**Soft gripper for rented robot cells**

**Who needs it and why**
A rental firm leases robot cells to makers of car lamps and other thin plastic covers. Every lease brings a new part, and the tools are re-set and knocked about by many hands. The firm needs an air-driven gripper with several soft fingers that lifts finished covers by their long edges.

**Goals**
- Payload: 0.4 kg, with robot moves that pull at up to 3 g. Assume a friction of 0.5 on dry plastic.
- Parts 80 to 160 mm wide and up to 370 mm long, balanced near the middle. Edges run up to 15° off the part's length. The part must not swing.
- No marks. Parts are not painted afterwards.
- On release, the fingertips clear the edge by at least 3 mm a side.
- Re-set for a new part with one hand tool.
- Off the robot and back on without re-teaching.
- One million grips. The firm's workshop changes worn fingers.
- The part stays held at an emergency stop.
- A place for one sensor, to be added later.

**Limits**
- Mass: 1.3 kg.
- Robot face to fingertips: 250 mm.
- Length along the part: 220 mm, set for straight edges.
- Overhang beyond the part's edge: 65 mm a side.

**Fits**
- Robot face: ISO 9409-1-50-4-M6. Some arms in the fleet have four M5 on a 50 mm circle or four M6 on 40 mm instead.
- Air: the firm's control box gives -80 to +120 kPa through one 6 x 4 mm tube, and shuts that line at an emergency stop.

**Making**
- 300 a year, by a machine shop that builds automation tooling.
- One mould at most for the whole product.
- One fitter assembles it at a bench.

## Design

**What the grip has to hold**

At 3 g the part pulls with 0.4 x 9.81 x 3 = 11.8 N, and only friction at the pads carries it. I start from a finger small enough to stay within the overhang: 24 mm wide and 45 mm long below its housing. I estimate that it presses with 4.4 N at its tip at 100 kPa and 5.4 N at 120 kPa, and with 1 to 1.4 N more for each millimetre that the pad is set closer than the part's edge. All of that is still to be tested.

Two such fingers, set 3 mm close, press with at most 5.4 + 3 x 1.4 = 9.6 N each. They hold 2 x 0.5 x 9.6 = 9.6 N, which is too little, and the part could swing about the line between them. Four fingers in two opposed pairs cure both. With the load hanging on them I expect 15 N at 100 kPa and 17.5 N at 120 kPa. Merely touching the part, four pads give 4 x 0.5 x 5.4 = 10.8 N, so the 3 mm setting is a condition of the full payload.

The finger is its own actuator, a hollow silicone moulding with two ribs on its back. Pressure lengthens the ribbed back, the thick flat side resists, and the finger curls inward. Vacuum bends it outward. A 0.5 mm strip of woven glass cloth is moulded into the flat side, because it bends but does not stretch. Without it I estimate a hold of only 12 N at 120 kPa. With 1,200 fingers a year, the one permitted mould belongs here. The inner rims of the chambers and the neck's floor are rounded at 2.5 mm, since they flex at every grip.

**A frame that is set by hand**

The pads must suit the part's width, the places along its edge, and the edge's angle. A slotted plate over the same plan, 190 x 134 x 6 mm, weighs about 410 g before slotting. Two 20 mm slotted rails weigh about 200 g and their cross plate about 60 g, and nuts slide anywhere along them. I take the rails, in 6063-T6, sawn to 190 mm.

The cross plate is milled from 6061-T6, 6 mm thick, and its slots put the rails 54 to 114 mm apart between centres. Under the rails hang four slotted arms, also 6 mm 6061-T6. Each takes two screws up into the rail and two down into its finger module, in the same pair of slots, so it slides, draws out and swivels. A tongue in the rail would keep the arm square but would stop the swivel. Friction therefore holds every setting. An M4 at 1 N m clamps with about 1 / (0.2 x 0.004) = 1,250 N, against finger forces of 10 N. Leaf springs hold the loose nuts where they are put.

Gripping spreads the frame. Two fingers push one rail outward with 19.2 N, 118 mm below the cross plate's middle, which is 2.3 N m. Between slots and window the plate keeps 18.6 mm of width, or 112 mm³, so the stress is 20 MPa. The rail's twist matters more. With four open slots only its core and its four solid corners would resist, with about 390 + 230 = 620 mm⁴, and an arm at the far end would lose 9.6 x 105² x 85 / (26,000 x 620) = 0.56 mm of the 3 mm setting at the fingertip. No nut runs in the side slots, so 1.8 mm walls close them, for about 20 g on the two rails. Each rail is then a tube around some 160 mm². The lengths of its walls, each divided by its thickness, add up to about 39, which gives 4 x 160² / 39 = 2,600 mm⁴, and the loss falls to 0.13 mm. The plate's own bending takes up to 0.4 mm more. The setter puts those pads up to 0.6 mm closer.

**Air in a finger that can be changed**

Bonding the finger to metal would seal well, but every worn finger would then take its metal with it. I make the root a square rubber cup that slides sideways into a milled housing. An aluminium insert in the cup is 23 mm wide where the cup is 22 mm, and squeezes the 2.5 mm side walls to 2 mm. Only a collar and a pad at each end are squeezed, so the rubber has somewhere to go. A ledge in the housing catches the root's shoulder. Even if air reached the whole 27 x 28 mm pocket, 0.12 MPa would push with only 91 N.

A bracket closes the pocket and carries the nuts for the arm. It is a 31 mm slice of 6063-T6 extrusion, because the die gives the nut channel for nothing, and 1,200 slices need about 37 m of profile. One bracket in four has an extra 4 mm hole for the sensor.

The supply tube reaches a push-in cross, which feeds two fingers and, through a short link, a tee for the other two. Each branch ends in a swivel elbow with an M5 stud in the housing's back. The unions hang on their tubes. There is no wiring, and all four fingers move together.

**Off the robot and back**

Bolted straight to the frame, the 63 mm flange would cover the rail screws at their innermost setting, 30 mm from the axis. A stem leaves 84 mm between flange and cross plate, for keys and tubes. It is a steel tube, 15 mm over a 10 mm bore. If the tool and part, 1.4 kg, all hung at the payload's level, a 3 g sideways move would bend it at the upper clamp with 41 N x 175 mm = 7.2 N m, or 28 MPa.

Each end sits in a split clamp. A cone-point set screw enters a dimple in the stem, which fixes height and angle, and then a pinch screw closes the jaws. The head (flange and upper clamp) stays on the robot. The gripper comes off by those two screws and the air tube.

The flange has three bolt patterns. The 31.5 mm centring ring is a separate pressed-in piece, so that it can be driven out for robots without the recess.

Assembly starts with the modules: insert into root, root wetted with alcohol and slid into the housing, bracket on with four screws, elbow in, leak test. The arms go on, then the slot nuts and end caps into the rails, the rails to the cross plate, and the arms to the rails. A worn finger comes out by the same four bracket screws.

**Against the brief**

- Payload: to be tested. The estimate is 1.3 times the load at 100 kPa and 1.5 times at 120 kPa, only with the pads 3 mm close and a friction of 0.5.
- Swing: to be tested. Two pairs resist it, but the margin is small. With the pairs 106 mm apart, 7.5 N a pair at 100 kPa allows the part's centre of mass about 14 mm off the middle. On a part 370 mm long the pairs can stand 165 mm apart, which allows about 22 mm.
- Width: met. The pads set from 69 to 190 mm apart.
- Edge angle: met for the swivel. On the narrowest part the arms still swivel by more than 15°, once they are drawn out to clear their screws. The hold isn't shown. If both edges taper by 15°, friction must also stop the part sliding lengthwise, and √(0.5² - 0.27²) = 0.42 is left for the load. That holds 15 x 0.42 / 0.5 = 12.6 N at 100 kPa, only 1.07 times the load, so such parts need 120 kPa and a test of their own.
- Marks: to be tested. Only silicone is meant to touch the part, but the glass cloth lies bare at the bottom of the pad's 2 mm deep grooves. If an edge can reach it, the grooves need a silicone floor.
- Release: to be tested. I expect 7 to 8 mm of opening at the tip, which leaves 4 mm after the 3 mm setting, and 7 - 3 - 0.6 = 3.4 mm where a pad is set 0.6 mm closer for the frame's give. Rails with open sides would give 0.56 + 0.4 = 1.0 mm and leave 3.0 mm, with nothing to spare.
- One tool: missed until the tubes are longer. All 20 setting screws take a 3 mm key, but a large change of setting may also need tubes cut to a new length. The five tubes on the tool must therefore be cut for the largest setting, and their slack tried on the smallest, where it must stay within the 65 mm overhang.
- Return without re-teaching: to be tested.
- One million grips: to be tested. The outside corner under the root's shoulder is the first place to inspect. It is drawn sharp, and needs a radius, with room for it in the housing's ledge, before the mould is cut.
- Finger change: met, with four screws and nothing bonded to the metal.
- Sensor place: to be tested, as no sensor is chosen and the 4 mm hole ends at the root's rubber. The firm must name the sensor; one that reads air pressure needs that wall pierced.
- Emergency stop: to be tested, as it rests on the seals and the shut line. A cut tube lets the part go. So could a slip, with a hold of only 1.3 times the load and less on tapered edges, and people must be kept out by an interlocked fence that stops a thrown part; every leased cell has to be checked for one.
- Mass: met by estimate, about 1.0 kg.
- Height: met, 216 mm. Length: met, 196 mm. Overhang: met at the elbow, 55 mm from the pad; the slack of the longer tubes is still to be tried.
- Robot faces: met, but on the 40 mm pattern the flange must be bolted up before its clamp goes on.
- Air supply: met, one 6 mm tube.
- Tooling: met, one mould, with an extrusion die and a cutting die besides.
- Making: not shown. One fitter must build and time a first gripper, and the shop must confirm 300 a year.

The model that follows doesn't yet show the longer tubes or the radius under the root's shoulder. Both must be drawn, and the tubes' slack tried, before the gripper is released. The fence is part of the cell, and no gripper may run in a cell without it.

design.py (build123d, millimetres) builds the pieces and their assembly, and ends with product, the parts list, where each made piece names the folder of its shop programs. Its other words: bodies: what moves as one, the first standing still; joins: how the copies of a body hold; joints: a tree, each at 0 in the pose drawn; stops: copies that meet at the end of a range; loops: pins that close a linkage; cables: drawn only; order: each copy with the way it comes from, and how far; show: about six seconds of the product at work; stands: false if it is held, hung or bolted down; mounted: what a wall, door or bench holds; prop: only held or worked on; slings: cloth or cord fast to two bodies; part_of: the larger machine; limbs: a latch, tab or flap that bends as part of its piece; carries: the load of its use; yearly: how many are made in a year; spec: the ratings, loads, sizes and flows of such a product; drives: what moves each axis; tools: tool points with their payload. Part 1 of 2:

FILE: design.py
"""Four-finger pneumatic soft gripper on a profile frame, holding a tail-lamp lens."""

import math

from build123d import *


# ---- Fasteners: all with medium thread locker; M6 to 8 N m, M5 set screws to 2, M4 to 1, M3 to 0.5 and M2 to 0.2 ----
pitch_of = {2: 0.4, 3: 0.5, 4: 0.7, 5: 0.8, 6: 1.0}
tap_drill = {2: 1.6, 3: 2.5, 4: 3.3, 5: 4.2, 6: 5.0}
clear_hole = {2: 2.4, 3: 3.4, 4: 4.5, 5: 5.5, 6: 6.6}
cap_heads = {2: (3.8, 1.5), 4: (7, 3), 6: (10, 5)}  # ISO 4762: head diameter, key
washer_d, washer_bore, washer_t, screw_neck, screw_neck_l = 9, 3.6, 0.8, 3.4, 1.2  # ISO 10644 M4: the thread is rolled after the washer is on
nut_flats, nut_t = 7, 3.2  # square nut M4
spring_w, spring_t = 3, 0.2  # the leaf under each sliding nut, which keeps it where it is put; drawn as fitted
dowel_d, dowel_l, pin_d, pin_l = 6, 10, 3, 8  # ISO 2338
dowel_grip, dowel_play, ream_stock = 0.03, 0.02, 0.2
set_d, set_l, set_tip, set_key = 5, 12, 1.25, 2.5  # ISO 4027, cone point
drill_point = 140
edge_break, lead_in = 0.4, 0.5
sides = (-1, 1)

# ---- Rails: 20 x 20 profile with a 5 mm slot above and below, and closed sides ----
rail_z = 120  # underside
rail_size, rail_corner, rail_core = 20, 1.5, 4.3
rail_length = 190  # far end
rail_x, rail_start = 42.5, -78
slot_w, slot_lip, slot_room, slot_shoulder, slot_depth, slot_floor = 5, 1.8, 11, 3.6, 6.3, 5.6
slot_nut_l, slot_nut_w, slot_nut_t, slot_nut_nose = 9, 9, 3.6, 0.8
cap_t, cap_dimple = 3, 3
cap_peg, cap_peg_d, cap_barbs, cap_barb_pitch, cap_tab, cap_tab_t = 8, 3.6, 3, 2, 3, 2
cap_grip = 0.04  # the peg's barbs are 4.8 across when free and fold in the rail's core; drawn as fitted

# ---- Cross plate and arms ----
plate_t, screw_slot = 6, 4.2
cross_l, cross_w, cross_corner, cross_bore = 126, 42, 8, 10
cross_slot_y, cross_slot_from, cross_slot_to = 14, 27, 57
window_from, window_to, window_w, window_corner = 24, 57, 15, 6
arm_l, arm_w, arm_corner, arm_inner = 59, 26, 3, 31
arm_slot_from, arm_slot_to, arm_pitch = 5, 52, 10
tick_from, tick_pitch, tick_count, tick_group = 5, 2, 21, 5
tick_w, tick_depth, tick_short, tick_long = 0.4, 0.19, 2, 3.5

# ---- Stem, clamps and flange ----
stem_d, stem_l, stem_play, stem_chamfer = 15, 88, 0.06, 0.5  # chrome takes half of the play
stem_bore = 10
set_z, dimple_d, dimple_hole = 5, 4.6, 2  # a set screw in each clamp's base enters a dimple in the stem, to clock and retain it
clamp_d, clamp_base, clamp_h, clamp_block = 39.5, 10, 20, 31
clamp_pcd, clamp_seat, clamp_notch, clamp_scallop = 32, 4, 8, 11
slit_w, relief_w = 1.6, 1.2
pilot_d, pilot_h, pilot_play, recess_h, pin_y, pin_depth = 18, 1.8, 0.03, 2, 12, 4.5  # each clamp stands on a pilot and a pin
pinch_y, pinch_z, pinch_seat, pinch_spot = -11, 15.6, 5.5, 7.4
foot_turn = 45
flange_d, flange_t, flange_bore, flange_turn = 63, 11, 12, -40
outer_pcd, bolt_angle, counterbore_d, counterbore_depth = 50, 60, 11, 6.5  # ISO 9409-1-50-4-M6
spigot_d, spigot_h, dowel_turn, dowel_depth, dowel_drill_depth = 31.5, 4, 45, 3.2, 3.7  # ISO 9409-1-50-4-M6: centring diameter and pin
inner_pcd, spare_angle = 40, 30  # spare patterns for other robots: four M6 on 40, four M5 on 50
ring_pilot_h, ring_bore, ring_grip = 4, 6, 0.04  # the centring ring is pressed in, and driven out if a spare pattern is used

# ---- The end of the robot's wrist: the customer's, and no part of the tool ----
wrist_d, wrist_h, boss_d, boss_h, groove_w, groove_depth = 73, 16, 62, 5, 2.5, 1.5
wrist_recess, wrist_thread, wrist_drill, wrist_dowel = 6, 12, 15, 7  # ISO 9409-1-50-4-M6

# ---- Finger module: x runs outward from the bracket's inner face, z up from the housing's underside ----
module_w, module_h = 31, 44
bracket_t, head_x, head_z, head_bevel = 5, 18, 35.5, 3.6
channel_x, channel_w, channel_lip, channel_mouth, channel_floor, channel_vee = 11.7, 7.5, 1.8, 4.4, 37, 1.9
profile_corner = 0.4
link_x, link_z, link_thread, link_drill = 4, 39.8, 8, 11  # M5 in both ends of the head
side_z, side_thread, side_drill = 16, 5, 7  # M3 in both edges
lip_t, lip_z, lip_screw_y, lip_screw_z = 4, 34.5, 8.5, 31
corner_y, corner_z, corner_thread, corner_drill = 13.4, 2.5, 5, 6.5
notch_y, notch_z, notch_depth, notch_corner = 10.5, 6.5, 3, 2.2
housing_x, housing_h, housing_round, housing_corner = 37, 25, 3, 3.5
housing_wall, back_wall, ledge_t, pocket_corner = 2, 4, 5, 6.5
mouth_w, mouth_x, mouth_corner = 22.8, 31, 5.5
port_z = 18
root_wall, root_squeeze, root_port, neck_play = 2.5, 0.5, 4, 0.2  # the insert squeezes the root's flanks by a fifth, its ends by a sixth
cup_z, root_room, root_lead = 12, 1, 0.8  # the root slides in wetted with alcohol, with about 20 N (80 dry)
collar_h, port_pad_w, root_relief = 2, 9, 1  # only a collar and a pad at each end are squeezed; the rubber fills 80% of its gland
insert_wall, insert_corner, insert_lead, insert_port, insert_play = 2.5, 4, 1, 3, 0.3

finger_w, finger_depth, finger_l, crest_w = 24, 29, 45, 21
tip_w, tip_round, taper_z, taper_round = 14, 2, -35, 10
slab_t, pad_t, pad_top, pad_bevel, seam_step = 3.5, 2, -5, 0.6, 0.3
rib_top, rib_t, rib_pitch, rib_round, edge_round, valley_x = -5, 9, 15.5, 3, 2.3, 17.5
sweep_x, sweep_round, sweep_slope = 13, 8, 62  # the last rib's underside sweeps down to the flat side
nose_w, nose_x, nose_z, nose_blend, nose_slope, nose_run, nose_l, nose_short = 19, 23, -31, 5, 48, 16, 14, 1
skin, side_skin, crest_side_skin, crest_skin, valley_skin, flat_skin = 1.8, 2.4, 3.4, 3.8, 2.2, 3.4
chamber_round, chamber_blend, neck_bore, neck_corner, root_corner = 2.6, 2.5, 19, 2.5, 1  # the rims of the chambers and of the neck's floor are fully rounded
tread_top, tread_pitch, tread_count, tread_w, tread_l, tread_tip_l = -9.5, 4.2, 7, 2.2, 15, 12
ply_w, ply_t, ply_top, ply_end, ply_corner = 19, 0.5, 11, -38, 4
bend_x, bend_z, curl_in, curl_out = 7, -2, 15, 12  # in silicone of 65 Shore A the tip moves 9 in at 1 bar, 10.5 at 1.2 bar, and 7 to 8 out at -0.8 bar
most_bar = 1.2  # the chambers' rims then stretch by a quarter at most

# side (-1 near rail, 1 far rail), y along the rail, bracket's inner face from the stem
stations = [(-1, -48, 54), (-1, 58, 58), (1, -48, 59), (1, 58, 70)]

# ---- Push-in fittings for 6 mm tube ----
tube_d, tube_bore = 6, 4
socket_d, waist_d, button_d, sleeve_d, button_t, button_gap, tube_grip = 12.2, 9.5, 11.5, 8, 1.6, 1, 13
gasket_d, gasket_t, stud_thread, stud_flats, stud_hex, stud_bore = 8, 1, 3.5, 8, 6.5, 2.5
gasket_squeeze = 0.2
elbow_x, elbow_h, branch_l, socket_l = 15, 18, 19, 10
elbow_swivel = (0, 0, -15, 0)
web_t, web_hole, web_hole_at, web_d = 5, 3.2, 7.5, 6.5
cross_at, cross_tilt = (17, -17, 187), -18
tee_at, tee_tilt = (17, 40, 181), 6

# ---- The workpiece. Rows: y, near edge x, its bottom, its top, far edge x, its top, bezel's bottom ----
lens_rows = [(-168, -48, 20, 32, 60, 38, 10), (-110, -56, 22, 35, 61, 40, 12), (-48, -58.5, 23, 36.5, 63, 42, 16.5),
             (5, -60.5, 24, 37.5, 68.2, 42, 21.5), (58, -62.7, 25, 36, 74, 41, 24), (120, -61, 23, 33, 75, 37, 19),
             (194, -56, 17, 21, 75, 26, 12)]
lens_rim, lens_skin, lens_band, lens_far_from, lens_far_to = 6, 2.5, 9, -86, 120
lens_plan = [(-62, 80), (10, 84), (74, 100), (74, 119), (30, 118), (22, 140), (-12, 144), (-62, 176)]
lens_end_x = (-45, 58)
lens_end_t, lens_end_z = 4, (0, 30, 14, 37)
lift = 30  # the robot raises the tool so far off the part that it has let go

# ---- Sizes that follow ----
rail_top = rail_z + rail_size
arm_z = rail_z - plate_t
module_z = arm_z - module_h
cross_top = rail_top + plate_t
flange_z = cross_top + stem_l - 2 * recess_h
dowel_angle = bolt_angle + dowel_turn
dimples = [(recess_h + set_z, foot_turn), (stem_l - recess_h - set_z, 180 + flange_turn)]  # height on the stem, and bearing
set_tip_x = (stem_d - stem_play - dimple_d + set_tip) / 2
pocket_x, pocket_w, pocket_z = housing_x - back_wall, module_w - 2 * housing_wall, housing_h - housing_wall
cup_w, root_top = pocket_w - 2 * root_wall, pocket_z - root_room
cup_x = (bracket_t + pocket_x) / 2
insert_w, insert_h = cup_w + 2 * root_squeeze, pocket_z - cup_z - insert_play
slab_x, crest_x, pad_x = bracket_t + slab_t, bracket_t + finger_depth, bracket_t - pad_t
root_floor, rib_foot, neck_w = rib_top + rib_pitch - rib_t, rib_top - rib_pitch - rib_t, mouth_w - 2 * neck_play
LOW = (Align.CENTER, Align.CENTER, Align.MIN)


def ring(pcd, start, count=4):
    """Points on a bolt circle."""
    angles = [math.radians(start + k * 360 / count) for k in range(count)]
    return [(pcd / 2 * math.cos(a), pcd / 2 * math.sin(a)) for a in angles]


def rounded_outline(corners, plane=Plane.XY):
    """A sketch through corners (x, y) or (x, y, radius)."""
    with BuildSketch(plane) as sketch:
        with BuildLine():
            Polyline([c[:2] for c in corners], close=True)
        make_face()
        radii = {c[:2]: c[2] for c in corners if len(c) > 2 and c[2]}
        for radius in sorted(set(radii.values())):
            tips = sketch.vertices()
            fillet([tips.sort_by_distance(at)[0] for at in radii if radii[at] == radius], radius)
    return sketch.sketch


def blind_hole(d, depth, thread=0, thread_depth=0):
    """What a drill, and a tap or reamer after it, take out below z = 0."""
    tip = d / 2 / math.tan(math.radians(drill_point / 2))
    mouth = [(thread / 2, 0), (thread / 2, -thread_depth), (d / 2, -thread_depth)] if thread else [(d / 2, 0)]
    with BuildPart() as hole:
        revolve(rounded_outline([(0, 0), *mouth, (d / 2, -depth), (0, -depth - tip)], Plane.XZ), Axis.Z)
    return hole.part


def countersink(d):
    """The lead-in at the mouth of a hole that runs down from z = 0."""
    with BuildPart() as cone:
        Cone(d / 2, d / 2 + edge_break, edge_break, align=(Align.CENTER, Align.CENTER, Align.MAX))
    return cone.part


def reamed_hole(d, depth):
    """A blind dowel hole below z = 0, with its lead-in."""
    return blind_hole(round(d - ream_stock, 1), depth + 1, d, depth) + countersink(d)


def centring_outline():
    """Half section of the centring ring, from the end that enters the flange to the one that enters the robot."""
    c, pilot, spigot = edge_break, (flange_bore + ring_grip) / 2, (spigot_d - pilot_play) / 2
    return [(pilot - c, -ring_pilot_h), (pilot, c - ring_pilot_h), (pilot, 0), (spigot, 0), (spigot, spigot_h - c), (spigot - c, spigot_h)]


def make_centring_ring():
    with BuildPart() as centring:
        revolve(rounded_outline([(ring_bore / 2, -ring_pilot_h), *centring_outline(), (ring_bore / 2, spigot_h)], Plane.XZ), Axis.Z)
    return centring.part


def make_flange():
    m6, m5 = [*ring(outer_pcd, bolt_angle), *ring(inner_pcd, 0)], ring(outer_pcd, spare_angle)
    with BuildPart() as flange:
        Cylinder(flange_d / 2, flange_t, align=LOW)
        Cylinder(flange_bore / 2, flange_t, align=LOW, mode=Mode.SUBTRACT)
        Cylinder(pilot_d / 2, recess_h, align=LOW, mode=Mode.SUBTRACT)
        chamfer([e for e in flange.edges().filter_by(GeomType.CIRCLE) if abs(e.arc_center.Z - recess_h) > 0.01], edge_break)
        for size, points in ((6, m6), (5, m5)):
            with Locations(*points):
                Cylinder(clear_hole[size] / 2, flange_t, align=LOW, mode=Mode.SUBTRACT)
                Cylinder(counterbore_d / 2, counterbore_depth, align=LOW, mode=Mode.SUBTRACT)
        with Locations(*ring(clamp_pcd, 45)):
            Cylinder(4 / 2, flange_t, align=LOW, mode=Mode.SUBTRACT)
            add(countersink(4), rotation=(180, 0, 0), mode=Mode.SUBTRACT)
        with Locations((0, pin_y)):
            add(reamed_hole(pin_d + dowel_play, pin_depth), rotation=(180, 0, 0), mode=Mode.SUBTRACT)
        with Locations((*ring(outer_pcd, dowel_angle)[0], flange_t)):  # flat-bottomed, to stay above the counterbores
            Cylinder((dowel_d - ream_stock) / 2, 2 * dowel_drill_depth, mode=Mode.SUBTRACT)
            Cylinder((dowel_d + dowel_play) / 2, 2 * dowel_depth, mode=Mode.SUBTRACT)
            add(countersink(dowel_d + dowel_play), mode=Mode.SUBTRACT)
    return flange.part


def make_stem_clamp():
    with BuildPart() as clamp:
        with BuildSketch():
            Circle((pilot_d - pilot_play) / 2)
        extrude(amount=-pilot_h)
        chamfer(clamp.edges().sort_by(Axis.Z)[0], edge_break)
        Cylinder(clamp_d / 2, clamp_base, align=LOW)
        with BuildSketch(Plane.XY.offset(clamp_base)):
            Rectangle(clamp_block, clamp_block)
        extrude(amount=clamp_h - clamp_base)
        for width, floor in ((clamp_scallop, clamp_base), (clamp_notch, clamp_seat)):
            with BuildSketch(Plane.XY.offset(floor)):
                with PolarLocations(clamp_pcd / 2 + clamp_scallop / 2, 4, 45):
                    SlotCenterToCenter(clamp_scallop, width)
            extrude(amount=clamp_h, mode=Mode.SUBTRACT)
        with Locations(*ring(clamp_pcd, 45)):
            Cylinder(clear_hole[4] / 2, clamp_seat, align=LOW, mode=Mode.SUBTRACT)
        Cylinder(stem_d / 2, 2 * clamp_h, mode=Mode.SUBTRACT)
        with Locations((0, 0, clamp_h - stem_chamfer)):
            Cone(stem_d / 2, stem_d / 2 + stem_chamfer, stem_chamfer, align=LOW, mode=Mode.SUBTRACT)
        with Locations((0, 0, clamp_base)):  # the relief frees both jaws from the base, the slit parts them
            Box(clamp_d, clamp_d, relief_w, align=(Align.CENTER, Align.MAX, Align.MIN), mode=Mode.SUBTRACT)
            Box(slit_w, clamp_d, clamp_h, align=(Align.CENTER, Align.MAX, Align.MIN), mode=Mode.SUBTRACT)
        for d, x in ((4, -clamp_d / 4), (clear_hole[4], 0), (pinch_spot, pinch_seat)):
            with BuildSketch(Plane.YZ.offset(x)):
                with Locations((pinch_y, pinch_z)):
                    Circle(d / 2)
            extrude(amount=clamp_d / 2, mode=Mode.SUBTRACT)
        with BuildSketch(Plane.YZ):
            with Locations((0, set_z)):
                Circle(set_d / 2)
        extrude(amount=clamp_d, mode=Mode.SUBTRACT)
        with Locations((0, pin_y)):
            add(reamed_hole(pin_d - dowel_grip, pin_depth), rotation=(180, 0, 0), mode=Mode.SUBTRACT)
    return clamp.part


def make_stem():
    with BuildPart() as stem:
        Cylinder((stem_d - stem_play) / 2, stem_l, align=LOW)
        chamfer(stem.edges().filter_by(GeomType.CIRCLE), stem_chamfer)
        Cylinder(stem_bore / 2, stem_l, align=LOW, mode=Mode.SUBTRACT)
        with Locations(*(Rot(0, 0, angle) * Pos((stem_d - stem_play) / 2, 0, z) * Rot(0, -90, 0) for z, angle in dimples)):
            Cone(dimple_d / 2, dimple_hole / 2, (dimple_d - dimple_hole) / 2, align=LOW, mode=Mode.SUBTRACT)
            Cylinder(dimple_hole / 2, stem_d / 2, align=LOW, mode=Mode.SUBTRACT)
    return stem.part


def make_cross_plate():
    with BuildPart() as plate:
        with BuildSketch():
            RectangleRounded(cross_l, cross_w, cross_corner)
            with GridLocations(cross_slot_from + cross_slot_to, 2 * cross_slot_y, 2, 2):
                SlotCenterToCenter(cross_slot_to - cross_slot_from, screw_slot, mode=Mode.SUBTRACT)
            with GridLocations(window_from + window_to, 0, 2, 1):
                RectangleRounded(window_to - window_from, window_w, window_corner, mode=Mode.SUBTRACT)
        extrude(amount=plate_t)
        faces = plate.faces().sort_by(Axis.Z)
        chamfer(faces[0].outer_wire().edges() + faces[-1].edges(), edge_break)
        Cylinder(cross_bore / 2, plate_t, align=LOW, mode=Mode.SUBTRACT)
        with Locations((0, 0, plate_t)):
            Cylinder(pilot_d / 2, 2 * recess_h, mode=Mode.SUBTRACT)
            add(countersink(pilot_d), mode=Mode.SUBTRACT)
        for d, points in ((4, ring(clamp_pcd, 45 + foot_turn)), (pin_d + dowel_play, ring(2 * pin_y, 90 + foot_turn, 1))):
            with Locations(*((x, y, plate_t) for x, y in points)):
                Cylinder(d / 2, 2 * plate_t, mode=Mode.SUBTRACT)
                add(countersink(d), mode=Mode.SUBTRACT)
    return plate.part


def rail_outline():
    """Corners of the rail's section, with their radii."""
    h = rail_size / 2
    half_slot = [(h, slot_w / 2, profile_corner), (h - slot_lip, slot_w / 2, profile_corner), (h - slot_lip, slot_room / 2, profile_corner),
                 (h - slot_shoulder, slot_room / 2, profile_corner), (h - slot_depth, slot_floor / 2, profile_corner)]
    side = [*((x, -y, r) for x, y, r in half_slot), *half_slot[::-1], (h, h, rail_corner)]
    corners = []
    for _ in range(4):
        corners += side
        side = [(-y, x, r) for x, y, r in side]
    return corners


def make_rail():
    with BuildPart() as rail:
        with BuildSketch():
            add(rounded_outline(rail_outline()))
            with Locations(*((s * (rail_size - slot_lip) / 2, 0) for s in sides)):  # walls close the side slots, so that the rail twists less
                Rectangle(slot_lip, (slot_w + slot_room) / 2)
            Circle(rail_core / 2, mode=Mode.SUBTRACT)
        extrude(amount=rail_length)
    return rail.part


def make_arm():
    with BuildPart() as arm:
        with BuildSketch():
            with Locations((arm_l - arm_w / 2, 0)):
                Circle(arm_w / 2)
            Rectangle(arm_l - arm_w / 2, arm_w, align=(Align.MIN, Align.CENTER))
            fillet(vertices().group_by(Axis.X)[0], arm_corner)
            with Locations(*(((arm_slot_from + arm_slot_to) / 2, s * arm_pitch / 2) for s in (-1, 1))):
                SlotCenterToCenter(arm_slot_to - arm_slot_from, screw_slot, mode=Mode.SUBTRACT)
        extrude(amount=plate_t)
        faces = arm.faces().sort_by(Axis.Z)
        chamfer(faces[0].edges() + faces[-1].edges(), edge_break)
        with BuildSketch(Plane.XY.offset(plate_t)):  # the scale that the module's reach is read by
            for k in range(tick_count):
                with Locations((tick_from + k * tick_pitch, -arm_w / 2)):
                    SlotCenterToCenter(2 * (tick_short if k % tick_group else tick_long), tick_w, rotation=90)
        extrude(amount=-tick_depth, taper=45, mode=Mode.SUBTRACT)
    return arm.part


def bracket_outline():
    """Corners of the bracket's extruded section: a plate, and a head with a channel for M4 nuts."""
    r, lip = profile_corner, module_h - channel_lip
    half = [(channel_mouth / 2, module_h), (channel_mouth / 2, lip), (channel_w / 2, lip),
            (channel_w / 2, channel_floor + channel_vee), (channel_w / 2 - channel_vee, channel_floor)]
    channel = [*((channel_x + x, z, r) for x, z in half), *((channel_x - x, z, r) for x, z in half[::-1])]
    return [(0, 0, r), (bracket_t, 0, r), (bracket_t, head_z, 2 * r), (head_x - head_bevel, head_z, 5 * r), (head_x, head_z + head_bevel, 5 * r),
            (head_x, module_h, 2 * r), *channel, (0, module_h, 2 * r)]


def make_finger_bracket(sensor_hole=False):
    with BuildPart() as bracket:
        extrude(rounded_outline(bracket_outline(), Plane.XZ), amount=module_w / 2, both=True)
        with BuildSketch(Plane.YZ):
            with GridLocations(module_w, 0, 2, 1):
                RectangleRounded(module_w - 2 * notch_y, 2 * notch_z, notch_corner)
        extrude(amount=notch_depth, mode=Mode.SUBTRACT)
        with BuildSketch(Plane.YZ):
            with Locations((-corner_y, corner_z), (corner_y, corner_z)):
                Circle(clear_hole[2] / 2)
            with Locations((-lip_screw_y, lip_screw_z), (lip_screw_y, lip_screw_z)):
                Circle(3 / 2)
            if sensor_hole:
                with Locations((0, port_z)):
                    Circle(4 / 2)
        extrude(amount=bracket_t, mode=Mode.SUBTRACT)
        for s in (-1, 1):  # side mounting holes
            with Locations((link_x, s * module_w / 2, link_z)):
                add(blind_hole(tap_drill[5], link_drill, 5, link_thread), rotation=(-90 * s, 0, 0), mode=Mode.SUBTRACT)
            with Locations((bracket_t / 2, s * module_w / 2, side_z)):
                add(blind_hole(tap_drill[3], side_drill, 3, side_thread), rotation=(-90 * s, 0, 0), mode=Mode.SUBTRACT)
    return bracket.part


def make_sensor_bracket():
    return make_finger_bracket(sensor_hole=True)


def tongue(x0, x1, width, radius, near_radius=0):
    """Corners of a strip from x0 to x1, rounded at its x1 end."""
    return [(x0, -width / 2, near_radius), (x1, -width / 2, radius), (x1, width / 2, radius), (x0, width / 2, near_radius)]


def housing_outline(height, radius):
    return [(-module_w / 2, 0), (module_w / 2, 0), (module_w / 2, height, radius), (-module_w / 2, height, radius)]


def make_finger_housing():
    with BuildPart() as housing:
        extrude(rounded_outline(housing_outline(housing_h, housing_corner), Plane.YZ.offset(bracket_t)), amount=housing_x - bracket_t, dir=(1, 0, 0))
        fillet(housing.faces().sort_by(Axis.X)[-1].edges(), housing_round)
        extrude(rounded_outline(housing_outline(lip_z, housing_wall), Plane.YZ.offset(bracket_t)), amount=lip_t, dir=(1, 0, 0))
        extrude(rounded_outline(tongue(0, mouth_x, mouth_w, mouth_corner)), amount=ledge_t, dir=(0, 0, 1), mode=Mode.SUBTRACT)
        pocket = rounded_outline(tongue(0, pocket_x, pocket_w, pocket_corner), Plane.XY.offset(ledge_t))
        extrude(pocket, amount=pocket_z - ledge_t, dir=(0, 0, 1), mode=Mode.SUBTRACT)
        with BuildSketch(Plane.YZ.offset(bracket_t)):  # lead-in for the rubber root
            with Locations((0, (ledge_t + pocket_z) / 2)):
                RectangleRounded(pocket_w + 2 * root_lead, pocket_z - ledge_t + 2 * root_lead, root_lead + 0.05)
        extrude(amount=root_lead, taper=45, mode=Mode.SUBTRACT)
        with BuildSketch(Plane.YZ.offset(bracket_t)):
            with Locations((-lip_screw_y, lip_screw_z), (lip_screw_y, lip_screw_z)):
                Circle(clear_hole[3] / 2)
            with Locations((0, port_z)):  # M5 air port
                Circle(5 / 2)
        extrude(amount=housing_x, mode=Mode.SUBTRACT)
        with Locations((bracket_t, -corner_y, corner_z), (bracket_t, corner_y, corner_z)):
            add(blind_hole(tap_drill[2], corner_drill, 2, corner_thread), rotation=(0, -90, 0), mode=Mode.SUBTRACT)
    return housing.part


def make_air_insert():
    """A square cup with a port in each wall: it passes the air whichever way it is turned."""
    with BuildPart() as insert:
        with BuildSketch():
            RectangleRounded(insert_w, insert_w, insert_corner)
        extrude(amount=insert_h)
        chamfer(insert.edges().group_by(Axis.Z)[0], insert_lead)
        with BuildSketch():
            RectangleRounded(insert_w - 2 * insert_wall, insert_w - 2 * insert_wall, insert_corner)
        extrude(amount=insert_h - insert_wall, mode=Mode.SUBTRACT)
        for plane in (Plane.YZ, Plane.XZ):
            with BuildSketch(plane):
                with Locations((0, port_z - cup_z)):
                    Circle(insert_port / 2)
            extrude(amount=insert_w, both=True, mode=Mode.SUBTRACT)
    return insert.part


def flank(x):
    """Half the width of the ribbed back, whose flanks lean in toward the crests."""
    foot = finger_w / 2 - seam_step
    return foot + (crest_w / 2 - foot) * (x - slab_x) / (crest_x - slab_x)


def round_rims(part, radius, below):
    """Blends the edges between a shape's flanks and its side outline."""
    across = [f for f in part.faces() if f.geom_type in (GeomType.PLANE, GeomType.CYLINDER) and abs(f.normal_at().Y) < 0.01]
    rims = [e for f in across for e in f.edges() if sum(e in g.edges() for g in across) == 1]
    return part.fillet(radius, [e for e in rims if e.bounding_box().max.X > 1 and e.bounding_box().min.Z < below - 0.01])


def bellows(wall, valley, crest, widths, crown, blend, end):
    """The two ribs, outside or inside. widths: half the width at the flat side and at the crests; end: the corners that close it below."""
    top, hollow, first, last = root_floor + wall, rib_round + wall, rib_top, rib_top - rib_pitch
    side = [(end[-1][0], cup_z), (valley + 2 * hollow, cup_z), (valley + 2 * hollow, top), (valley, top, hollow),
            (valley, first - wall, hollow), (crest, first - wall, crown), (crest, first - rib_t + wall, crown), (valley, first - rib_t + wall, hollow),
            (valley, last - wall, hollow), (crest, last - wall, crown), (crest, rib_foot + wall, crown), *end]
    lean = (widths[0] - widths[1]) / (crest_x - slab_x)
    half = [(x, widths[0] - lean * (x - slab_x)) for x in (housing_x, 0)]
    with BuildPart() as back:
        extrude(rounded_outline([*half, *((x, -y) for x, y in half[::-1])]), amount=2 * finger_l, both=True)
        extrude(rounded_outline(side, Plane.XZ), amount=finger_w, both=True, mode=Mode.INTERSECT)
        add(round_rims(back.part, blend, top), mode=Mode.REPLACE)
        split(bisect_by=Plane.XY.offset(ledge_t + wall), keep=Keep.BOTTOM)
    return back.part


def finger_nose():
    """The solid wedge at the tip, narrower than the ribs, with an oval face."""
    inside, end = rib_foot + 1, nose_short - finger_l
    foot = (nose_x - nose_run, nose_z - nose_run * math.tan(math.radians(nose_slope)))
    side = [(0, inside + rib_round), (crest_x - rib_round, inside + rib_round), (crest_x - rib_round, inside), (nose_x, nose_z, nose_blend), foot, (0, foot[1])]
    with BuildPart() as nose:
        for x in (0, housing_x):
            lean = flank(slab_x) - flank(x)
            with BuildSketch(Plane.YZ.offset(x)):
                with Locations((0, end + nose_l)):
                    Ellipse(nose_w / 2 - lean, nose_l - lean)
                    Rectangle(nose_w - 2 * lean, nose_l, align=(Align.CENTER, Align.MIN))
        loft(ruled=True)
        extrude(rounded_outline(side, Plane.XZ), amount=finger_w, both=True, mode=Mode.INTERSECT)
        add(round_rims(nose.part, edge_round, inside), mode=Mode.REPLACE)
    return nose.part


def finger_air():
    """The room inside the finger: the root's cup, a channel along the flat side, and a chamber in each rib."""
    corner, front = insert_corner - root_squeeze, bracket_t + flat_skin
    widths = (flank(slab_x) - side_skin, flank(crest_x) - crest_side_skin)
    with BuildPart() as air:
        neck = tongue(front, mouth_x - root_wall, neck_bore, corner, neck_corner)
        extrude(rounded_outline(neck, Plane.XY.offset(root_floor + skin)), amount=cup_z, dir=(0, 0, 1))
        fillet(air.edges().group_by(Axis.Z)[0], chamber_blend)  # the neck's floor flexes at every stroke, as the chambers do
        add(bellows(skin, valley_x - valley_skin, crest_x - crest_skin, widths, chamber_round, chamber_blend, [(front, rib_foot + skin, chamber_round)]))
        with BuildSketch(Plane.XY.offset(cup_z)):
            with Locations((cup_x, 0)):
                RectangleRounded(cup_w, cup_w, corner)
        extrude(amount=root_top - cup_z)
    return air.part


def finger_outside():
    """The finger's outer shape, before it is hollowed."""
    def slab(top, x):
        half = [(tip_w / 2, -finger_l, tip_round), (finger_w / 2, taper_z, taper_round), (finger_w / 2, top, 0)]
        return rounded_outline([*half, *((-y, z, r) for y, z, r in half[::-1])], Plane.YZ.offset(x))

    sweep = [(sweep_x, rib_foot, sweep_round), (0, rib_foot - sweep_x * math.tan(math.radians(sweep_slope)))]
    with BuildPart() as finger:
        add(bellows(0, valley_x, crest_x, (flank(slab_x), flank(crest_x)), rib_round, edge_round, sweep))
        add(finger_nose())
        split(bisect_by=Plane.YZ.offset(slab_x))
        extrude(slab(ledge_t, bracket_t), amount=slab_t, dir=(1, 0, 0))  # the flat side
        extrude(slab(pad_top, pad_x), amount=pad_t, dir=(1, 0, 0))
        chamfer(finger.faces().sort_by(Axis.X)[0].edges(), pad_bevel)
        with BuildSketch(Plane.YZ.offset(pad_x)):  # tread; the ply lies on its ridges in the mould
            with Locations(*((0, tread_top - k * tread_pitch) for k in range(tread_count))):
                RectangleRounded(tread_l, tread_w, tread_w / 3)
            with BuildLine():
                z = tread_top - tread_count * tread_pitch + tread_w / 2
                ThreePointArc((-tread_tip_l / 2, z), (0, z - tread_pitch), (tread_tip_l / 2, z))
                Line((tread_tip_l / 2, z), (-tread_tip_l / 2, z))
            make_face()
        extrude(amount=pad_t, mode=Mode.SUBTRACT)
        with Locations(*((cup_x, s * (neck_w + finger_w) / 2, -neck_play) for s in sides)):  # the neck passes the housing's mouth
            Box(housing_x, finger_w, housing_h, align=LOW, mode=Mode.SUBTRACT)
        neck = rounded_outline(tongue(bracket_t, mouth_x - neck_play, neck_w, mouth_corner), Plane.XY.offset(root_floor))
        extrude(neck, amount=ledge_t, dir=(0, 0, 1))
        root = tongue(bracket_t, pocket_x, pocket_w, pocket_corner, root_corner)
        extrude(rounded_outline(root, Plane.XY.offset(ledge_t)), amount=root_top - ledge_t, dir=(0, 0, 1))
        with BuildSketch(Plane.XY.offset(cup_z)):  # the relief under the collar
            add(rounded_outline(root))
            add(rounded_outline(tongue(bracket_t + root_relief, pocket_x - root_relief, pocket_w - 2 * root_relief, pocket_corner - root_relief, root_corner)), mode=Mode.SUBTRACT)
            Rectangle(2 * housing_x, port_pad_w, mode=Mode.SUBTRACT)
        extrude(amount=root_top - collar_h - cup_z, mode=Mode.SUBTRACT)
        with BuildSketch(Plane.YZ.offset(cup_x)):
            with Locations((0, port_z)):
                Circle(root_port / 2)
        extrude(amount=housing_x, mode=Mode.SUBTRACT)
    return finger.part


def make_finger_ply():
    """A strip of woven glass cloth, moulded into the flat side: it bends but doesn't stretch, so the finger presses half as hard again."""
    with BuildPart() as ply:
        with BuildSketch(Plane.YZ.offset(bracket_t)):
            with Locations((0, (ply_top + ply_end) / 2)):
                RectangleRounded(ply_w, ply_top - ply_end, ply_corner)
        extrude(amount=ply_t)
    return ply.part


def make_finger():
    with BuildPart() as finger:
        add(finger_outside())
        add(finger_air(), mode=Mode.SUBTRACT)
        add(make_finger_ply(), mode=Mode.SUBTRACT)
    return finger.part


# ---- Bought parts ----
def make_robot_wrist():
    """The last of the robot's wrist with its output flange, as one solid"""
    c, top = edge_break, boss_h + wrist_h
    with BuildPart() as wrist:
        revolve(rounded_outline([(0, wrist_recess), (spigot_d / 2, wrist_recess), (spigot_d / 2, c), (spigot_d / 2 + c, 0), (boss_d / 2 - c, 0), (boss_d / 2, c),
                                 (boss_d / 2, boss_h + groove_depth), (boss_d / 2 + groove_w, boss_h + groove_depth), (boss_d / 2 + groove_w, boss_h),
                                 (wrist_d / 2 - c, boss_h), (wrist_d / 2, boss_h + c), (wrist_d / 2, top), (0, top)], Plane.XZ), Axis.Z)
        with Locations(*ring(outer_pcd, bolt_angle)):
            add(blind_hole(tap_drill[6], wrist_drill, 6, wrist_thread) + countersink(6), rotation=(180, 0, 0), mode=Mode.SUBTRACT)
        with Locations(ring(outer_pcd, dowel_angle)[0]):
            add(reamed_hole(dowel_d - dowel_grip, wrist_dowel), rotation=(180, 0, 0), mode=Mode.SUBTRACT)
    return wrist.part


def cap_screw(d, length, captive=False):
    """ISO 4762; a captive washer lies on a neck under the head."""
    head, key = cap_heads[d]
    neck = [(d / 2, (screw_neck - d) / 2 - screw_neck_l), (screw_neck / 2, -screw_neck_l), (screw_neck / 2, 0)] if captive else [(d / 2, 0)]
    with BuildPart() as screw:
        tip = 0.65 * pitch_of[d]
        revolve(rounded_outline([(0, -length), (d / 2 - tip, -length), (d / 2, tip - length), *neck, (head / 2, 0),
                                 (head / 2, 0.9 * d), (head / 2 - 0.1 * d, d), (0, d)], Plane.XZ), Axis.Z)
        with BuildSketch(Plane.XY.offset(d)):
            RegularPolygon(key / 2, 6, major_radius=False)
        extrude(amount=-0.55 * d, mode=Mode.SUBTRACT)
    return screw.part


def make_lip_screw():
    """ISO 7380 M3 x 8."""
    with BuildPart() as screw:
        with BuildSketch(Plane.XZ):
            with BuildLine():
                Polyline((1.3, 1.65), (0, 1.65), (0, -8), (1.15, -8), (1.5, -7.65), (1.5, 0), (2.85, 0), (2.85, 0.25))
                RadiusArc((2.85, 0.25), (1.3, 1.65), -3)
            make_face()
        revolve(axis=Axis.Z)
        with BuildSketch(Plane.XY.offset(1.65)):
            RegularPolygon(1, 6, major_radius=False)
        extrude(amount=-1.1, mode=Mode.SUBTRACT)
    return screw.part


def make_set_screw():
    """ISO 4027; z = 0 is its socket's face."""
    with BuildPart() as screw:
        side = [(0, -set_l), (set_tip / 2, -set_l), (set_d / 2, (set_d - set_tip) / 2 - set_l), (set_d / 2, -lead_in), (set_d / 2 - lead_in, 0), (0, 0)]
        revolve(rounded_outline(side, Plane.XZ), Axis.Z)
        with BuildSketch():
            RegularPolygon(set_key / 2, 6, major_radius=False)
        extrude(amount=-0.6 * set_d, mode=Mode.SUBTRACT)
    return screw.part


def flat_ring(d, bore, thick):
    with BuildPart() as washer:
        with BuildSketch():
            Circle(d / 2)
            Circle(bore / 2, mode=Mode.SUBTRACT)
        extrude(amount=thick)
    return washer.part


def nut_spring(length, underside, floor):
    """The leaf that bows from a nut's underside down to the floor of its slot."""
    end = length / 2 - 2 * spring_t
    with BuildPart() as leaf:
        with BuildSketch(Plane.YZ):
            with BuildLine():
                for up in (0, spring_t):
                    ThreePointArc((-end, underside + spring_t + up), (0, floor + up), (end, underside + spring_t + up))
                for y in (-end, end):
                    Line((y, underside + spring_t), (y, underside + 2 * spring_t))
            make_face()
        extrude(amount=spring_w / 2, both=True)
    return leaf.part


def make_nut():
    with BuildPart() as nut:
        with BuildSketch():
            Rectangle(nut_flats, nut_flats)
            Circle(4 / 2, mode=Mode.SUBTRACT)
        extrude(amount=nut_t)
        with Locations((0, 0, nut_t)):
            add(countersink(4), mode=Mode.SUBTRACT)
        add(nut_spring(nut_flats, 0, channel_floor + channel_lip + nut_t - module_h))
    return nut.part


def make_dowel(d, length):
    with BuildPart() as dowel:
        Cylinder(d / 2, length, align=LOW)
        chamfer(dowel.edges().filter_by(GeomType.CIRCLE), d / 10)
    return dowel.part


def make_slot_nut():
    """Its shoulders, at z = 0, bear under the lips of the rail's slot."""
    nose, foot = slot_w / 2 - 0.15, slot_floor / 2
    half = [(nose, slot_nut_nose), (nose, 0), (slot_nut_w / 2, 0), (slot_nut_w / 2, slot_nut_w / 2 - foot - slot_nut_t), (foot, -slot_nut_t)]
    with BuildPart() as nut:
        extrude(rounded_outline([*half, *((-x, z) for x, z in half[::-1])], Plane.XZ), amount=slot_nut_l / 2, both=True)
        Cylinder(4 / 2, 4 * slot_nut_t, mode=Mode.SUBTRACT)
        with Locations((0, 0, slot_nut_nose)):
            add(countersink(4), mode=Mode.SUBTRACT)
        add(nut_spring(slot_nut_l, -slot_nut_t, slot_lip - slot_depth))
    return nut.part


def make_end_cap():
    with BuildPart() as cap:
        with BuildSketch():
            RectangleRounded(rail_size, rail_size, rail_corner)
        extrude(amount=-cap_t)
        fillet(cap.faces().sort_by(Axis.Z)[0].edges(), 0.8)
        with Locations((0, 0, -cap_t)):
            Cone(cap_dimple / 2, cap_dimple / 4, 0.5, align=LOW, mode=Mode.SUBTRACT)
        core, crest = cap_peg_d / 2, (rail_core + cap_grip) / 2
        barb = [(core, 0), (crest, 0), (crest, cap_barb_pitch / 2)]
        barbs = [(r, cap_peg - k * cap_barb_pitch + z) for k in range(cap_barbs, 0, -1) for r, z in barb]
        revolve(rounded_outline([(0, 0), (core, 0), *barbs, (core, cap_peg), (0, cap_peg)], Plane.XZ), Axis.Z)
        with PolarLocations(rail_size / 2 - slot_shoulder, 4):  # tabs in the slots keep it square
            Box(cap_tab_t, slot_floor, cap_tab, align=LOW)
    return cap.part


def push_in_port(length):
    """One 6 mm push-in port along z, from the fitting's centre to its release button."""
    mouth = length - button_t - button_gap
    with BuildPart() as port:
        side = [(0, 0), (waist_d / 2, 0), (waist_d / 2, mouth - socket_l), (socket_d / 2, mouth - socket_l + 1.5, 1), (socket_d / 2, mouth, 0.5),
                (sleeve_d / 2, mouth), (sleeve_d / 2, length - button_t), (button_d / 2, length - button_t), (button_d / 2, length, 0.7), (0, length)]
        revolve(rounded_outline(side, Plane.XZ), Axis.Z)
    return port.part


def push_in_bore(length):
    with BuildPart() as bore:
        Cylinder(tube_bore / 2, length, align=LOW)
        with Locations((0, 0, length - tube_grip)):
            Cylinder(tube_d / 2, tube_grip, align=LOW)
    return bore.part


def make_elbow_body():
    """The swivelling body; x = 0 is the face that the stud is screwed into."""
    with BuildPart() as elbow:
        with BuildSketch(Plane.YZ.offset(gasket_t + stud_hex)):
            Circle(waist_d / 2 - 0.3)
        extrude(amount=elbow_x - gasket_t - stud_hex)
        with Locations((elbow_x, 0, 0)):
            Sphere(waist_d / 2 + 0.05, rotation=(0, 0, 90))
            add(push_in_port(elbow_h))
            add(push_in_bore(elbow_h), mode=Mode.SUBTRACT)
            Sphere(tube_bore / 2 + 0.2, rotation=(0, 0, 90), mode=Mode.SUBTRACT)
        for d, x in ((stud_bore, elbow_x), (5, gasket_t + stud_hex + 3)):
            with BuildSketch(Plane.YZ):
                Circle(d / 2)
            extrude(amount=x, mode=Mode.SUBTRACT)
    return elbow.part


def make_elbow_stud():
    with BuildPart() as stud:
        with BuildSketch(Plane.YZ.offset(gasket_t)):
            RegularPolygon(stud_flats / 2, 6, major_radius=False)
        extrude(amount=stud_hex)
        with BuildSketch(Plane.YZ.offset(-stud_thread)):
            Circle(5 / 2)
        extrude(amount=stud_thread + gasket_t + stud_hex + 3)
        Cylinder(stud_bore / 2, 2 * elbow_x, rotation=(0, 90, 0), mode=Mode.SUBTRACT)
    return stud.part


def branch_fitting(ways):
    """A push-in union with a port toward each of the given angles in the xy plane, and mounting webs between them."""
    with BuildPart() as union:
        Cylinder(socket_d / 2, waist_d + 1, rotation=(0, 0, 45))
        fillet(union.edges().filter_by(GeomType.CIRCLE), 2)
        ports = [Plane((0, 0, 0), z_dir=Vector(1, 0, 0).rotate(Axis.Z, a)) for a in ways]
        with Locations(*ports):
            add(push_in_port(branch_l))
        with BuildSketch():
            with Locations(*(Rot(0, 0, a) for a in ways if (a + 90) % 360 in ways)):
                Rectangle(web_hole_at, web_hole_at, align=(Align.MIN, Align.MIN))
                with Locations((web_hole_at, web_hole_at)):
                    Circle(web_d / 2)
                    Circle(web_hole / 2, mode=Mode.SUBTRACT)
        extrude(amount=web_t / 2, both=True)
        with Locations(*ports):
            add(push_in_bore(branch_l), mode=Mode.SUBTRACT)
        Cylinder(tube_d / 2 + 0.5, tube_d, rotation=(0, 0, 45), mode=Mode.SUBTRACT)
    return union.part


def lens_strip(boxes, y0=lens_rows[0][0], y1=lens_rows[-1][0]):
    """A strip of the workpiece from y0 to y1, lofted through one section a row: near x, far x, near top, far top, depth."""
    with BuildPart() as strip:
        loft([rounded_outline([(x0, z0 - depth), (x1, z1 - depth), (x1, z1), (x0, z0)], Plane.XZ.offset(-row[0]))
              for row, (x0, x1, z0, z1, depth) in zip(lens_rows, boxes)])
        with Locations((0, (y0 + y1) / 2)):
            Box(2 * cross_l, y1 - y0, module_z, align=LOW, mode=Mode.INTERSECT)
    return strip.part


def make_lamp_lens():  # the workpiece
    with BuildPart() as lens:
        add(lens_strip([(near + 1, far - 1, top - 1, far_top - 1, lens_skin) for y, near, low, top, far, far_top, foot in lens_rows]))
        extrude(rounded_outline(lens_plan), amount=module_z, dir=(0, 0, 1), mode=Mode.INTERSECT)
        add(lens_strip([(far - lens_rim, far, far_top, far_top, lens_band) for y, near, low, top, far, far_top, foot in lens_rows], lens_far_from, lens_far_to))
        add(lens_strip([(near, near + lens_rim, top, top, top - low) for y, near, low, top, far, far_top, foot in lens_rows]))
    return lens.part


def make_lamp_bezel():
    return lens_strip([(far - lens_rim / 2, far, far_top - lens_band, far_top - lens_band, far_top - lens_band - foot)
                       for y, near, low, top, far, far_top, foot in lens_rows], lens_far_from, lens_far_to)


def make_lamp_end():
    x0, x1 = lens_end_x
    near_low, near_top, far_low, far_top = lens_end_z
    with BuildPart() as end:
        loft([rounded_outline([(x - lens_end_t, low), (x + lens_end_t, low), (x + lens_end_t, top), (x - lens_end_t, top)], Plane.XZ.offset(-y))
              for x, y, low, top in ((x0, lens_rows[0][0], near_low, near_top), (x1, lens_far_from, far_low, far_top))])
        add(make_lamp_lens(), mode=Mode.SUBTRACT)
    return end.part

# ---- Where things stand ----
FLIP = Rot(0, 180, 0)
flange_at = Pos(0, 0, flange_z) * Rot(0, 0, flange_turn)
wrist_at = Pos(0, 0, flange_t) * flange_at
clamps_at = [Pos(0, 0, cross_top) * Rot(0, 0, foot_turn), flange_at * FLIP]
arms_at = [Pos(side * arm_inner, y, arm_z) * Rot(0, 0, 90 - 90 * side) for side, y, reach in stations]
modules_at = [Pos(side * reach, y, module_z) * Rot(0, 0, 90 - 90 * side) for side, y, reach in stations]
ports_at = [module * Pos(housing_x, 0, port_z) * Rot(swivel, 0, 0) for module, swivel in zip(modules_at, elbow_swivel)]
pair = (-arm_pitch / 2, arm_pitch / 2)
cross_seats = [Pos(side * rail_x, s * cross_slot_y, cross_top) for side in sides for s in sides]
arm_seats = [arm * Pos(rail_x - arm_inner, y, 0) * Rot(180, 0, 0) for arm in arms_at for y in pair]
module_seats = [module * Pos(channel_x, y, module_h + plate_t) for module in modules_at for y in pair]
union_at = [Pos(cross_at) * Rot(cross_tilt, 0, 0), Pos(tee_at) * Rot(tee_tilt, 0, 0)]

if __name__ == "__main__":
    clamp, rail, cap, arm, slot_nut = make_stem_clamp(), make_rail(), make_end_cap(), make_arm(), make_slot_nut()
    bracket, housing, finger, ply, insert = make_finger_bracket(), make_finger_housing(), make_finger(), make_finger_ply(), make_air_insert()
    stud, elbow, gasket = make_elbow_stud(), make_elbow_body(), flat_ring(gasket_d, 5, gasket_t + gasket_squeeze)
    washer, nut, pin, lip_screw, set_screw = flat_ring(washer_d, washer_bore, washer_t), make_nut(), make_dowel(pin_d, pin_l), make_lip_screw(), make_set_screw()
    m2x6, m4x10, m4x12, m6x14, slide_screw = cap_screw(2, 6), cap_screw(4, 10), cap_screw(4, 12), cap_screw(6, 14), cap_screw(4, 12, captive=True)
    assembly = Compound(children=[
        wrist_at * make_robot_wrist(),  # Robot wrist-1
        wrist_at * Pos(*ring(outer_pcd, dowel_angle)[0], wrist_dowel - dowel_l) * make_dowel(dowel_d, dowel_l),  # Dowel-1
        wrist_at * make_centring_ring(),  # Centring ring-1
        flange_at * make_flange(),  # Flange-1
        *[flange_at * Pos(x, y, counterbore_depth) * FLIP * m6x14 for x, y in ring(outer_pcd, bolt_angle)],  # Flange screw
        *[at * clamp for at in clamps_at],  # Stem clamp
        *[at * Pos(x, y, clamp_seat) * m4x10 for at in clamps_at for x, y in ring(clamp_pcd, 45)],  # Clamp screw
        *[at * Pos(pinch_seat, pinch_y, pinch_z) * Rot(0, 90, 0) * m4x12 for at in clamps_at],  # Pinch screw
        *[at * Pos(set_tip_x + set_l, 0, set_z) * Rot(0, 90, 0) * set_screw for at in clamps_at],  # Set screw
        *[at * Pos(0, pin_y, pin_depth - pin_l) * pin for at in clamps_at],  # Clamp pin
        Pos(0, 0, cross_top - recess_h) * make_stem(),  # Stem-1
        Pos(0, 0, rail_top) * make_cross_plate(),  # Cross plate-1
        *[Pos(side * rail_x, rail_start, rail_z + rail_size / 2) * Rot(-90, 0, 0) * rail for side in sides],  # Rail
        *[Pos(side * rail_x, y, rail_z + rail_size / 2) * Rot(turn, 0, 0) * cap for side in sides for y, turn in ((rail_start, -90), (rail_start + rail_length, 90))],  # End cap
        *[at * arm for at in arms_at],  # Arm
        *[at * washer for at in cross_seats + arm_seats + module_seats],  # Washer
        *[at * Pos(0, 0, washer_t) * slide_screw for at in cross_seats + arm_seats + module_seats],  # Slide screw
        *[at * Pos(0, 0, -plate_t - slot_lip) * slot_nut for at in cross_seats + arm_seats],  # Slot nut
        *[at * Pos(0, 0, -plate_t - channel_lip - nut_t) * nut for at in module_seats],  # Channel nut
        *[modules_at[k] * bracket for k in (0, 1, 3)],  # Finger bracket
        modules_at[2] * make_sensor_bracket(),  # Sensor bracket-1
        *[at * housing for at in modules_at],  # Finger housing
        *[at * finger for at in modules_at],  # Finger
        *[at * ply for at in modules_at],  # Finger ply
        *[at * Pos(cup_x, 0, cup_z) * insert for at in modules_at],  # Air insert
        *[at * Pos(bracket_t + lip_t, s * lip_screw_y, lip_screw_z) * Rot(0, 90, 0) * lip_screw for at in modules_at for s in sides],  # Lip screw
        *[at * Pos(notch_depth, s * corner_y, corner_z) * Rot(0, -90, 0) * m2x6 for at in modules_at for s in sides],  # Corner screw
        *[at * stud for at in ports_at],  # Elbow stud
        *[at * Pos(-gasket_squeeze, 0, 0) * Rot(0, 90, 0) * gasket for at in ports_at],  # Elbow gasket
        *[at * elbow for at in ports_at],  # Elbow body
        union_at[0] * branch_fitting((0, 90, 180, 270)),  # Cross union-1
        union_at[1] * branch_fitting((0, 180, 270)),  # Tee union-1
        make_lamp_lens(),  # Lamp lens-1
        make_lamp_bezel(),  # Lamp bezel-1
        make_lamp_end(),  # Lamp end-1
    ])


def named(piece, *numbers):
    return [f"{piece}-{n}" for n in numbers]


def made(folder, material="aluminium 6061-T6", finish="aluminium"):
    return {"folder": folder, "material": material, "finish": finish}


def thread(d, start, end, male=False):
    return {"male": male, "d": d, "pitch": pitch_of[d], "from": start, "to": end}


def spot(at, *point):
    return list((at * Pos(*point)).position)


def way(at, *direction):
    return list((at * Pos(*direction)).position - at.position)


def port(k, x, y, out=1):
    """A tube's end in a port of the cross (0) or the tee (1): its stop, and its mouth."""
    ends = [["frame", spot(union_at[k], x * r, y * r, 0), way(union_at[k], out * x, out * y, 0)] for r in (branch_l - tube_grip, branch_l)]
    return ends[::out]


def into_elbow(k):
    return [[f"module {k + 1}", spot(ports_at[k], elbow_x, 0, z), way(ports_at[k], 0, 0, -1)] for z in (elbow_h, elbow_h - tube_grip)]


def slide_screws(side, *numbers):
    return {"put": named("Slide screw", *numbers) + named("Washer", *numbers), "from": side, "travel": 20}


def tube(*through):
    return {"d": tube_d, "finish": "clear", "through": list(through)}


def air(start, end):
    return {"of": "air", "bar": most_bar, "in": start, "out": end, "bore": 2}


in_port, past_tube = branch_l - 3, branch_l - tube_grip - 1
outlets = [(0, -1, 0), (0, 1, 0), (0, 0, 1), (1, -1, 0), (1, 1, 0)]
SLIDE_SCREW = "socket cap screw M4 x 12 with captive washer, ISO 10644"
ELBOW, LAMP = "push-in swivel elbow, 6 mm tube to M5, for pressure and vacuum", "car tail-lamp lens (workpiece)"
brackets = ["Finger bracket-1", "Finger bracket-2", "Sensor bracket-1", "Finger bracket-3"]
rails = {-1: "near rail", 1: "far rail"}
bodies, joints, stops, loops, limbs, slings, drives, order, joins = {"frame": ["Robot wrist-1"]}, [], [], [], [], [], [], [], []
slot_play = (screw_slot - 4) / 2
washer_to_rail = (rail_size + washer_d) / 2 - rail_corner + math.sqrt(washer_t * (2 * rail_corner - washer_t))  # at the rail's rounded edge

for n, side in enumerate(sides, 1):
    two = (2 * n - 1, 2 * n)
    bodies[rails[side]] = [f"Rail-{n}", *(c for piece in ("End cap", "Washer", "Slide screw", "Slot nut") for c in named(piece, *two))]
    travel = [cross_slot_from - slot_play - rail_x, cross_slot_to + slot_play - rail_x]
    joints.append({"name": f"{rails[side]} spacing", "type": "slide", "on": "frame", "moves": rails[side], "at": [side * rail_x, 0, rail_top], "axis": [side, 0, 0],
                   "range": travel, "holds_by": [f"Washer-{2 * n}", "Cross plate-1"]})
    stops += [{"joint": f"{rails[side]} spacing", "at": end, "between": [f"Slide screw-{2 * n}", "Cross plate-1"]} for end in travel]
    joins += [[cap, f"Rail-{n}", "press"] for cap in named("End cap", *two)]

for k, (side, y, reach) in enumerate(stations):
    n, at, outward = k + 1, modules_at[k], [side, 0, 0]
    two, below, above = (2 * n - 1, 2 * n), (2 * n + 3, 2 * n + 4), (2 * n + 11, 2 * n + 12)
    elbow_parts = [f"Elbow {part}-{n}" for part in ("stud", "gasket", "body")]
    bodies[f"arm {n}"] = [f"Arm-{n}"]
    bodies[f"module {n}"] = [brackets[k], f"Finger housing-{n}", f"Finger-{n}", f"Finger ply-{n}", f"Air insert-{n}", *elbow_parts, *named("Washer", *above), *named("Slide screw", *above),
                             *(c for piece in ("Channel nut", "Lip screw", "Corner screw") for c in named(piece, *two))]
    rear, room = k % 2, stations[1][1] - stations[0][1] - module_w
    first = int((side > 0) == bool(rear))  # of the arm's two screws, the one nearer the rail's end
    pivot, guide = below[first], below[1 - first]
    bodies[f"pivot {n}"], bodies[f"guide {n}"] = ([f"{piece}-{m}" for piece in ("Washer", "Slide screw", "Slot nut")] for m in (pivot, guide))
    to_cap = cap_tab + (arm_pitch + slot_nut_l) / 2
    slide = [-room, rail_start + rail_length - to_cap - y] if rear else [rail_start + to_cap - y, room]
    joints.append({"name": f"arm {n} slide", "type": "slide", "on": rails[side], "moves": f"pivot {n}", "at": [side * rail_x, y, rail_z], "axis": [0, 1, 0],
                   "range": slide, "holds_by": [f"Slot nut-{pivot}", f"Rail-{k // 2 + 1}"]})
    stops += [{"joint": f"arm {n} slide", "at": slide[rear], "between": [f"Slot nut-{pivot}", f"End cap-{n}"]},
              {"joint": f"arm {n} slide", "at": slide[1 - rear], "between": [brackets[k], brackets[k ^ 1]]}]
    # The loosened arm draws out along its slots, and swivels about one screw while the other runs along the rail.
    # How far it swivels depends on how far it is drawn out; the range is that of the present setting
    lever, along, name = reach + channel_x - rail_x, -1 if rear else 1, f"arm {n} seat"
    draw = [rail_x + washer_d / 2 - reach, rail_x - arm_inner - arm_slot_from + slot_play]
    swivel = [-math.atan2(draw[1], arm_pitch), math.acos(washer_to_rail / math.hypot(lever, arm_pitch)) - math.atan2(arm_pitch, lever)]
    turn = [math.degrees(angle) for angle in swivel]
    joints.append({"name": name, "type": "turn-slide", "on": f"pivot {n}", "moves": f"arm {n}", "at": spot(arm_seats[2 * k + first], 0, 0, 0), "axis": outward,
                   "about": [0, 0, side * along], "range": {"slide": draw, "turn": turn}, "after": {f"{name}.slide": 0}, "holds_by": [f"Washer-{pivot}", f"Arm-{n}"]})
    stops += [{"joint": f"{name}.slide", "at": draw[0], "between": [brackets[k], f"Washer-{pivot}"]},
              {"joint": f"{name}.slide", "at": draw[1], "between": [f"Slide screw-{pivot}", f"Arm-{n}"]},
              {"joint": f"{name}.turn", "at": turn[0], "between": [f"Slide screw-{guide}", f"Arm-{n}"]},
              {"joint": f"{name}.turn", "at": turn[1], "between": [f"Washer-{above[1 - first]}", f"Rail-{k // 2 + 1}"]}]
    joints.append({"name": f"arm {n} guide", "type": "slide", "on": f"pivot {n}", "moves": f"guide {n}", "at": spot(arm_seats[2 * k + 1 - first], 0, 0, 0),
                   "axis": [0, along, 0], "range": [0, math.ceil(arm_pitch / min(map(math.cos, swivel))) - arm_pitch]})
    loops.append({"between": [f"arm {n}", f"guide {n}"], "type": "slot", "at": spot(arm_seats[2 * k + 1 - first], 0, 0, 0), "axis": [0, 0, 1], "along": outward})
    travel = [draw[0], arm_inner + arm_slot_to + slot_play - channel_x - reach]
    joints.append({"name": f"module {n} reach", "type": "slide", "on": f"arm {n}", "moves": f"module {n}", "at": spot(at, channel_x, 0, module_h), "axis": outward,
                   "range": travel, "holds_by": [f"Washer-{above[0]}", f"Arm-{n}"]})
    stops += [{"joint": f"module {n} reach", "at": travel[0], "between": [brackets[k], f"Washer-{below[0]}"]},
              {"joint": f"module {n} reach", "at": travel[1], "between": [f"Slide screw-{above[0]}", f"Arm-{n}"]}]
    # The finger curls along its whole length
    limbs.append({"name": f"finger {n}", "of": f"Finger-{n}", "box": [[0, -finger_w, -finger_l - 1], [housing_x, finger_w, bend_z]],
                  "at": spot(at, bend_x, 0, bend_z), "axis": way(at, 0, 1, 0), "range": [-curl_out, curl_in]})
    slings.append([f"Finger ply-{n}", f"module {n}", f"finger {n}"])
    joins.append([f"Finger-{n}", f"Finger ply-{n}", "overmould"])
    # A pad that just touches the part presses at its tip with 4.4 N at 1 bar and 5.4 N at 1.2 bar; each mm that it is set closer adds 1 to 1.4 N.
    drives.append({"joint": f"finger {n}", "by": [f"Finger-{n}", f"finger {n}"], "rated": 0.18, "peak": 0.23, "speed": 120})
    joins.append([f"Elbow body-{n}", f"Elbow stud-{n}", "press"])  # sold as one: the body is snapped on and swivels stiffly
    inward = [-side, 0, 0]
    order.append({"group": f"root {n}", "steps": [
        {"put": [f"Finger ply-{n}"]},
        {"put": [f"Finger-{n}"], "from": outward, "travel": 10},  # moulded over it
        {"put": [f"Air insert-{n}"], "from": [0, 0, 1], "travel": 20}]})
    order.append({"group": f"module {n}", "steps": [
        {"put": [f"Finger housing-{n}"]},
        {"put": [f"@root {n}"], "from": inward, "travel": 35},
        {"put": [brackets[k]], "from": inward, "travel": 25},
        {"put": named("Corner screw", *two), "from": inward, "travel": 15},
        {"put": named("Lip screw", *two), "from": outward, "travel": 35},
        {"put": elbow_parts, "from": outward, "travel": 10},
        {"put": [f"Channel nut-{two[0]}"], "from": way(at, 0, -1, 0), "travel": 20},
        {"put": [f"Channel nut-{two[1]}"], "from": way(at, 0, 1, 0), "travel": 20},
        {"put": [f"Arm-{n}"], "from": [0, 0, 1], "travel": 10},
        slide_screws([0, 0, 1], *above)]})

UP, DOWN, FRONT, REAR = [0, 0, 1], [0, 0, -1], [0, -1, 0], [0, 1, 0]
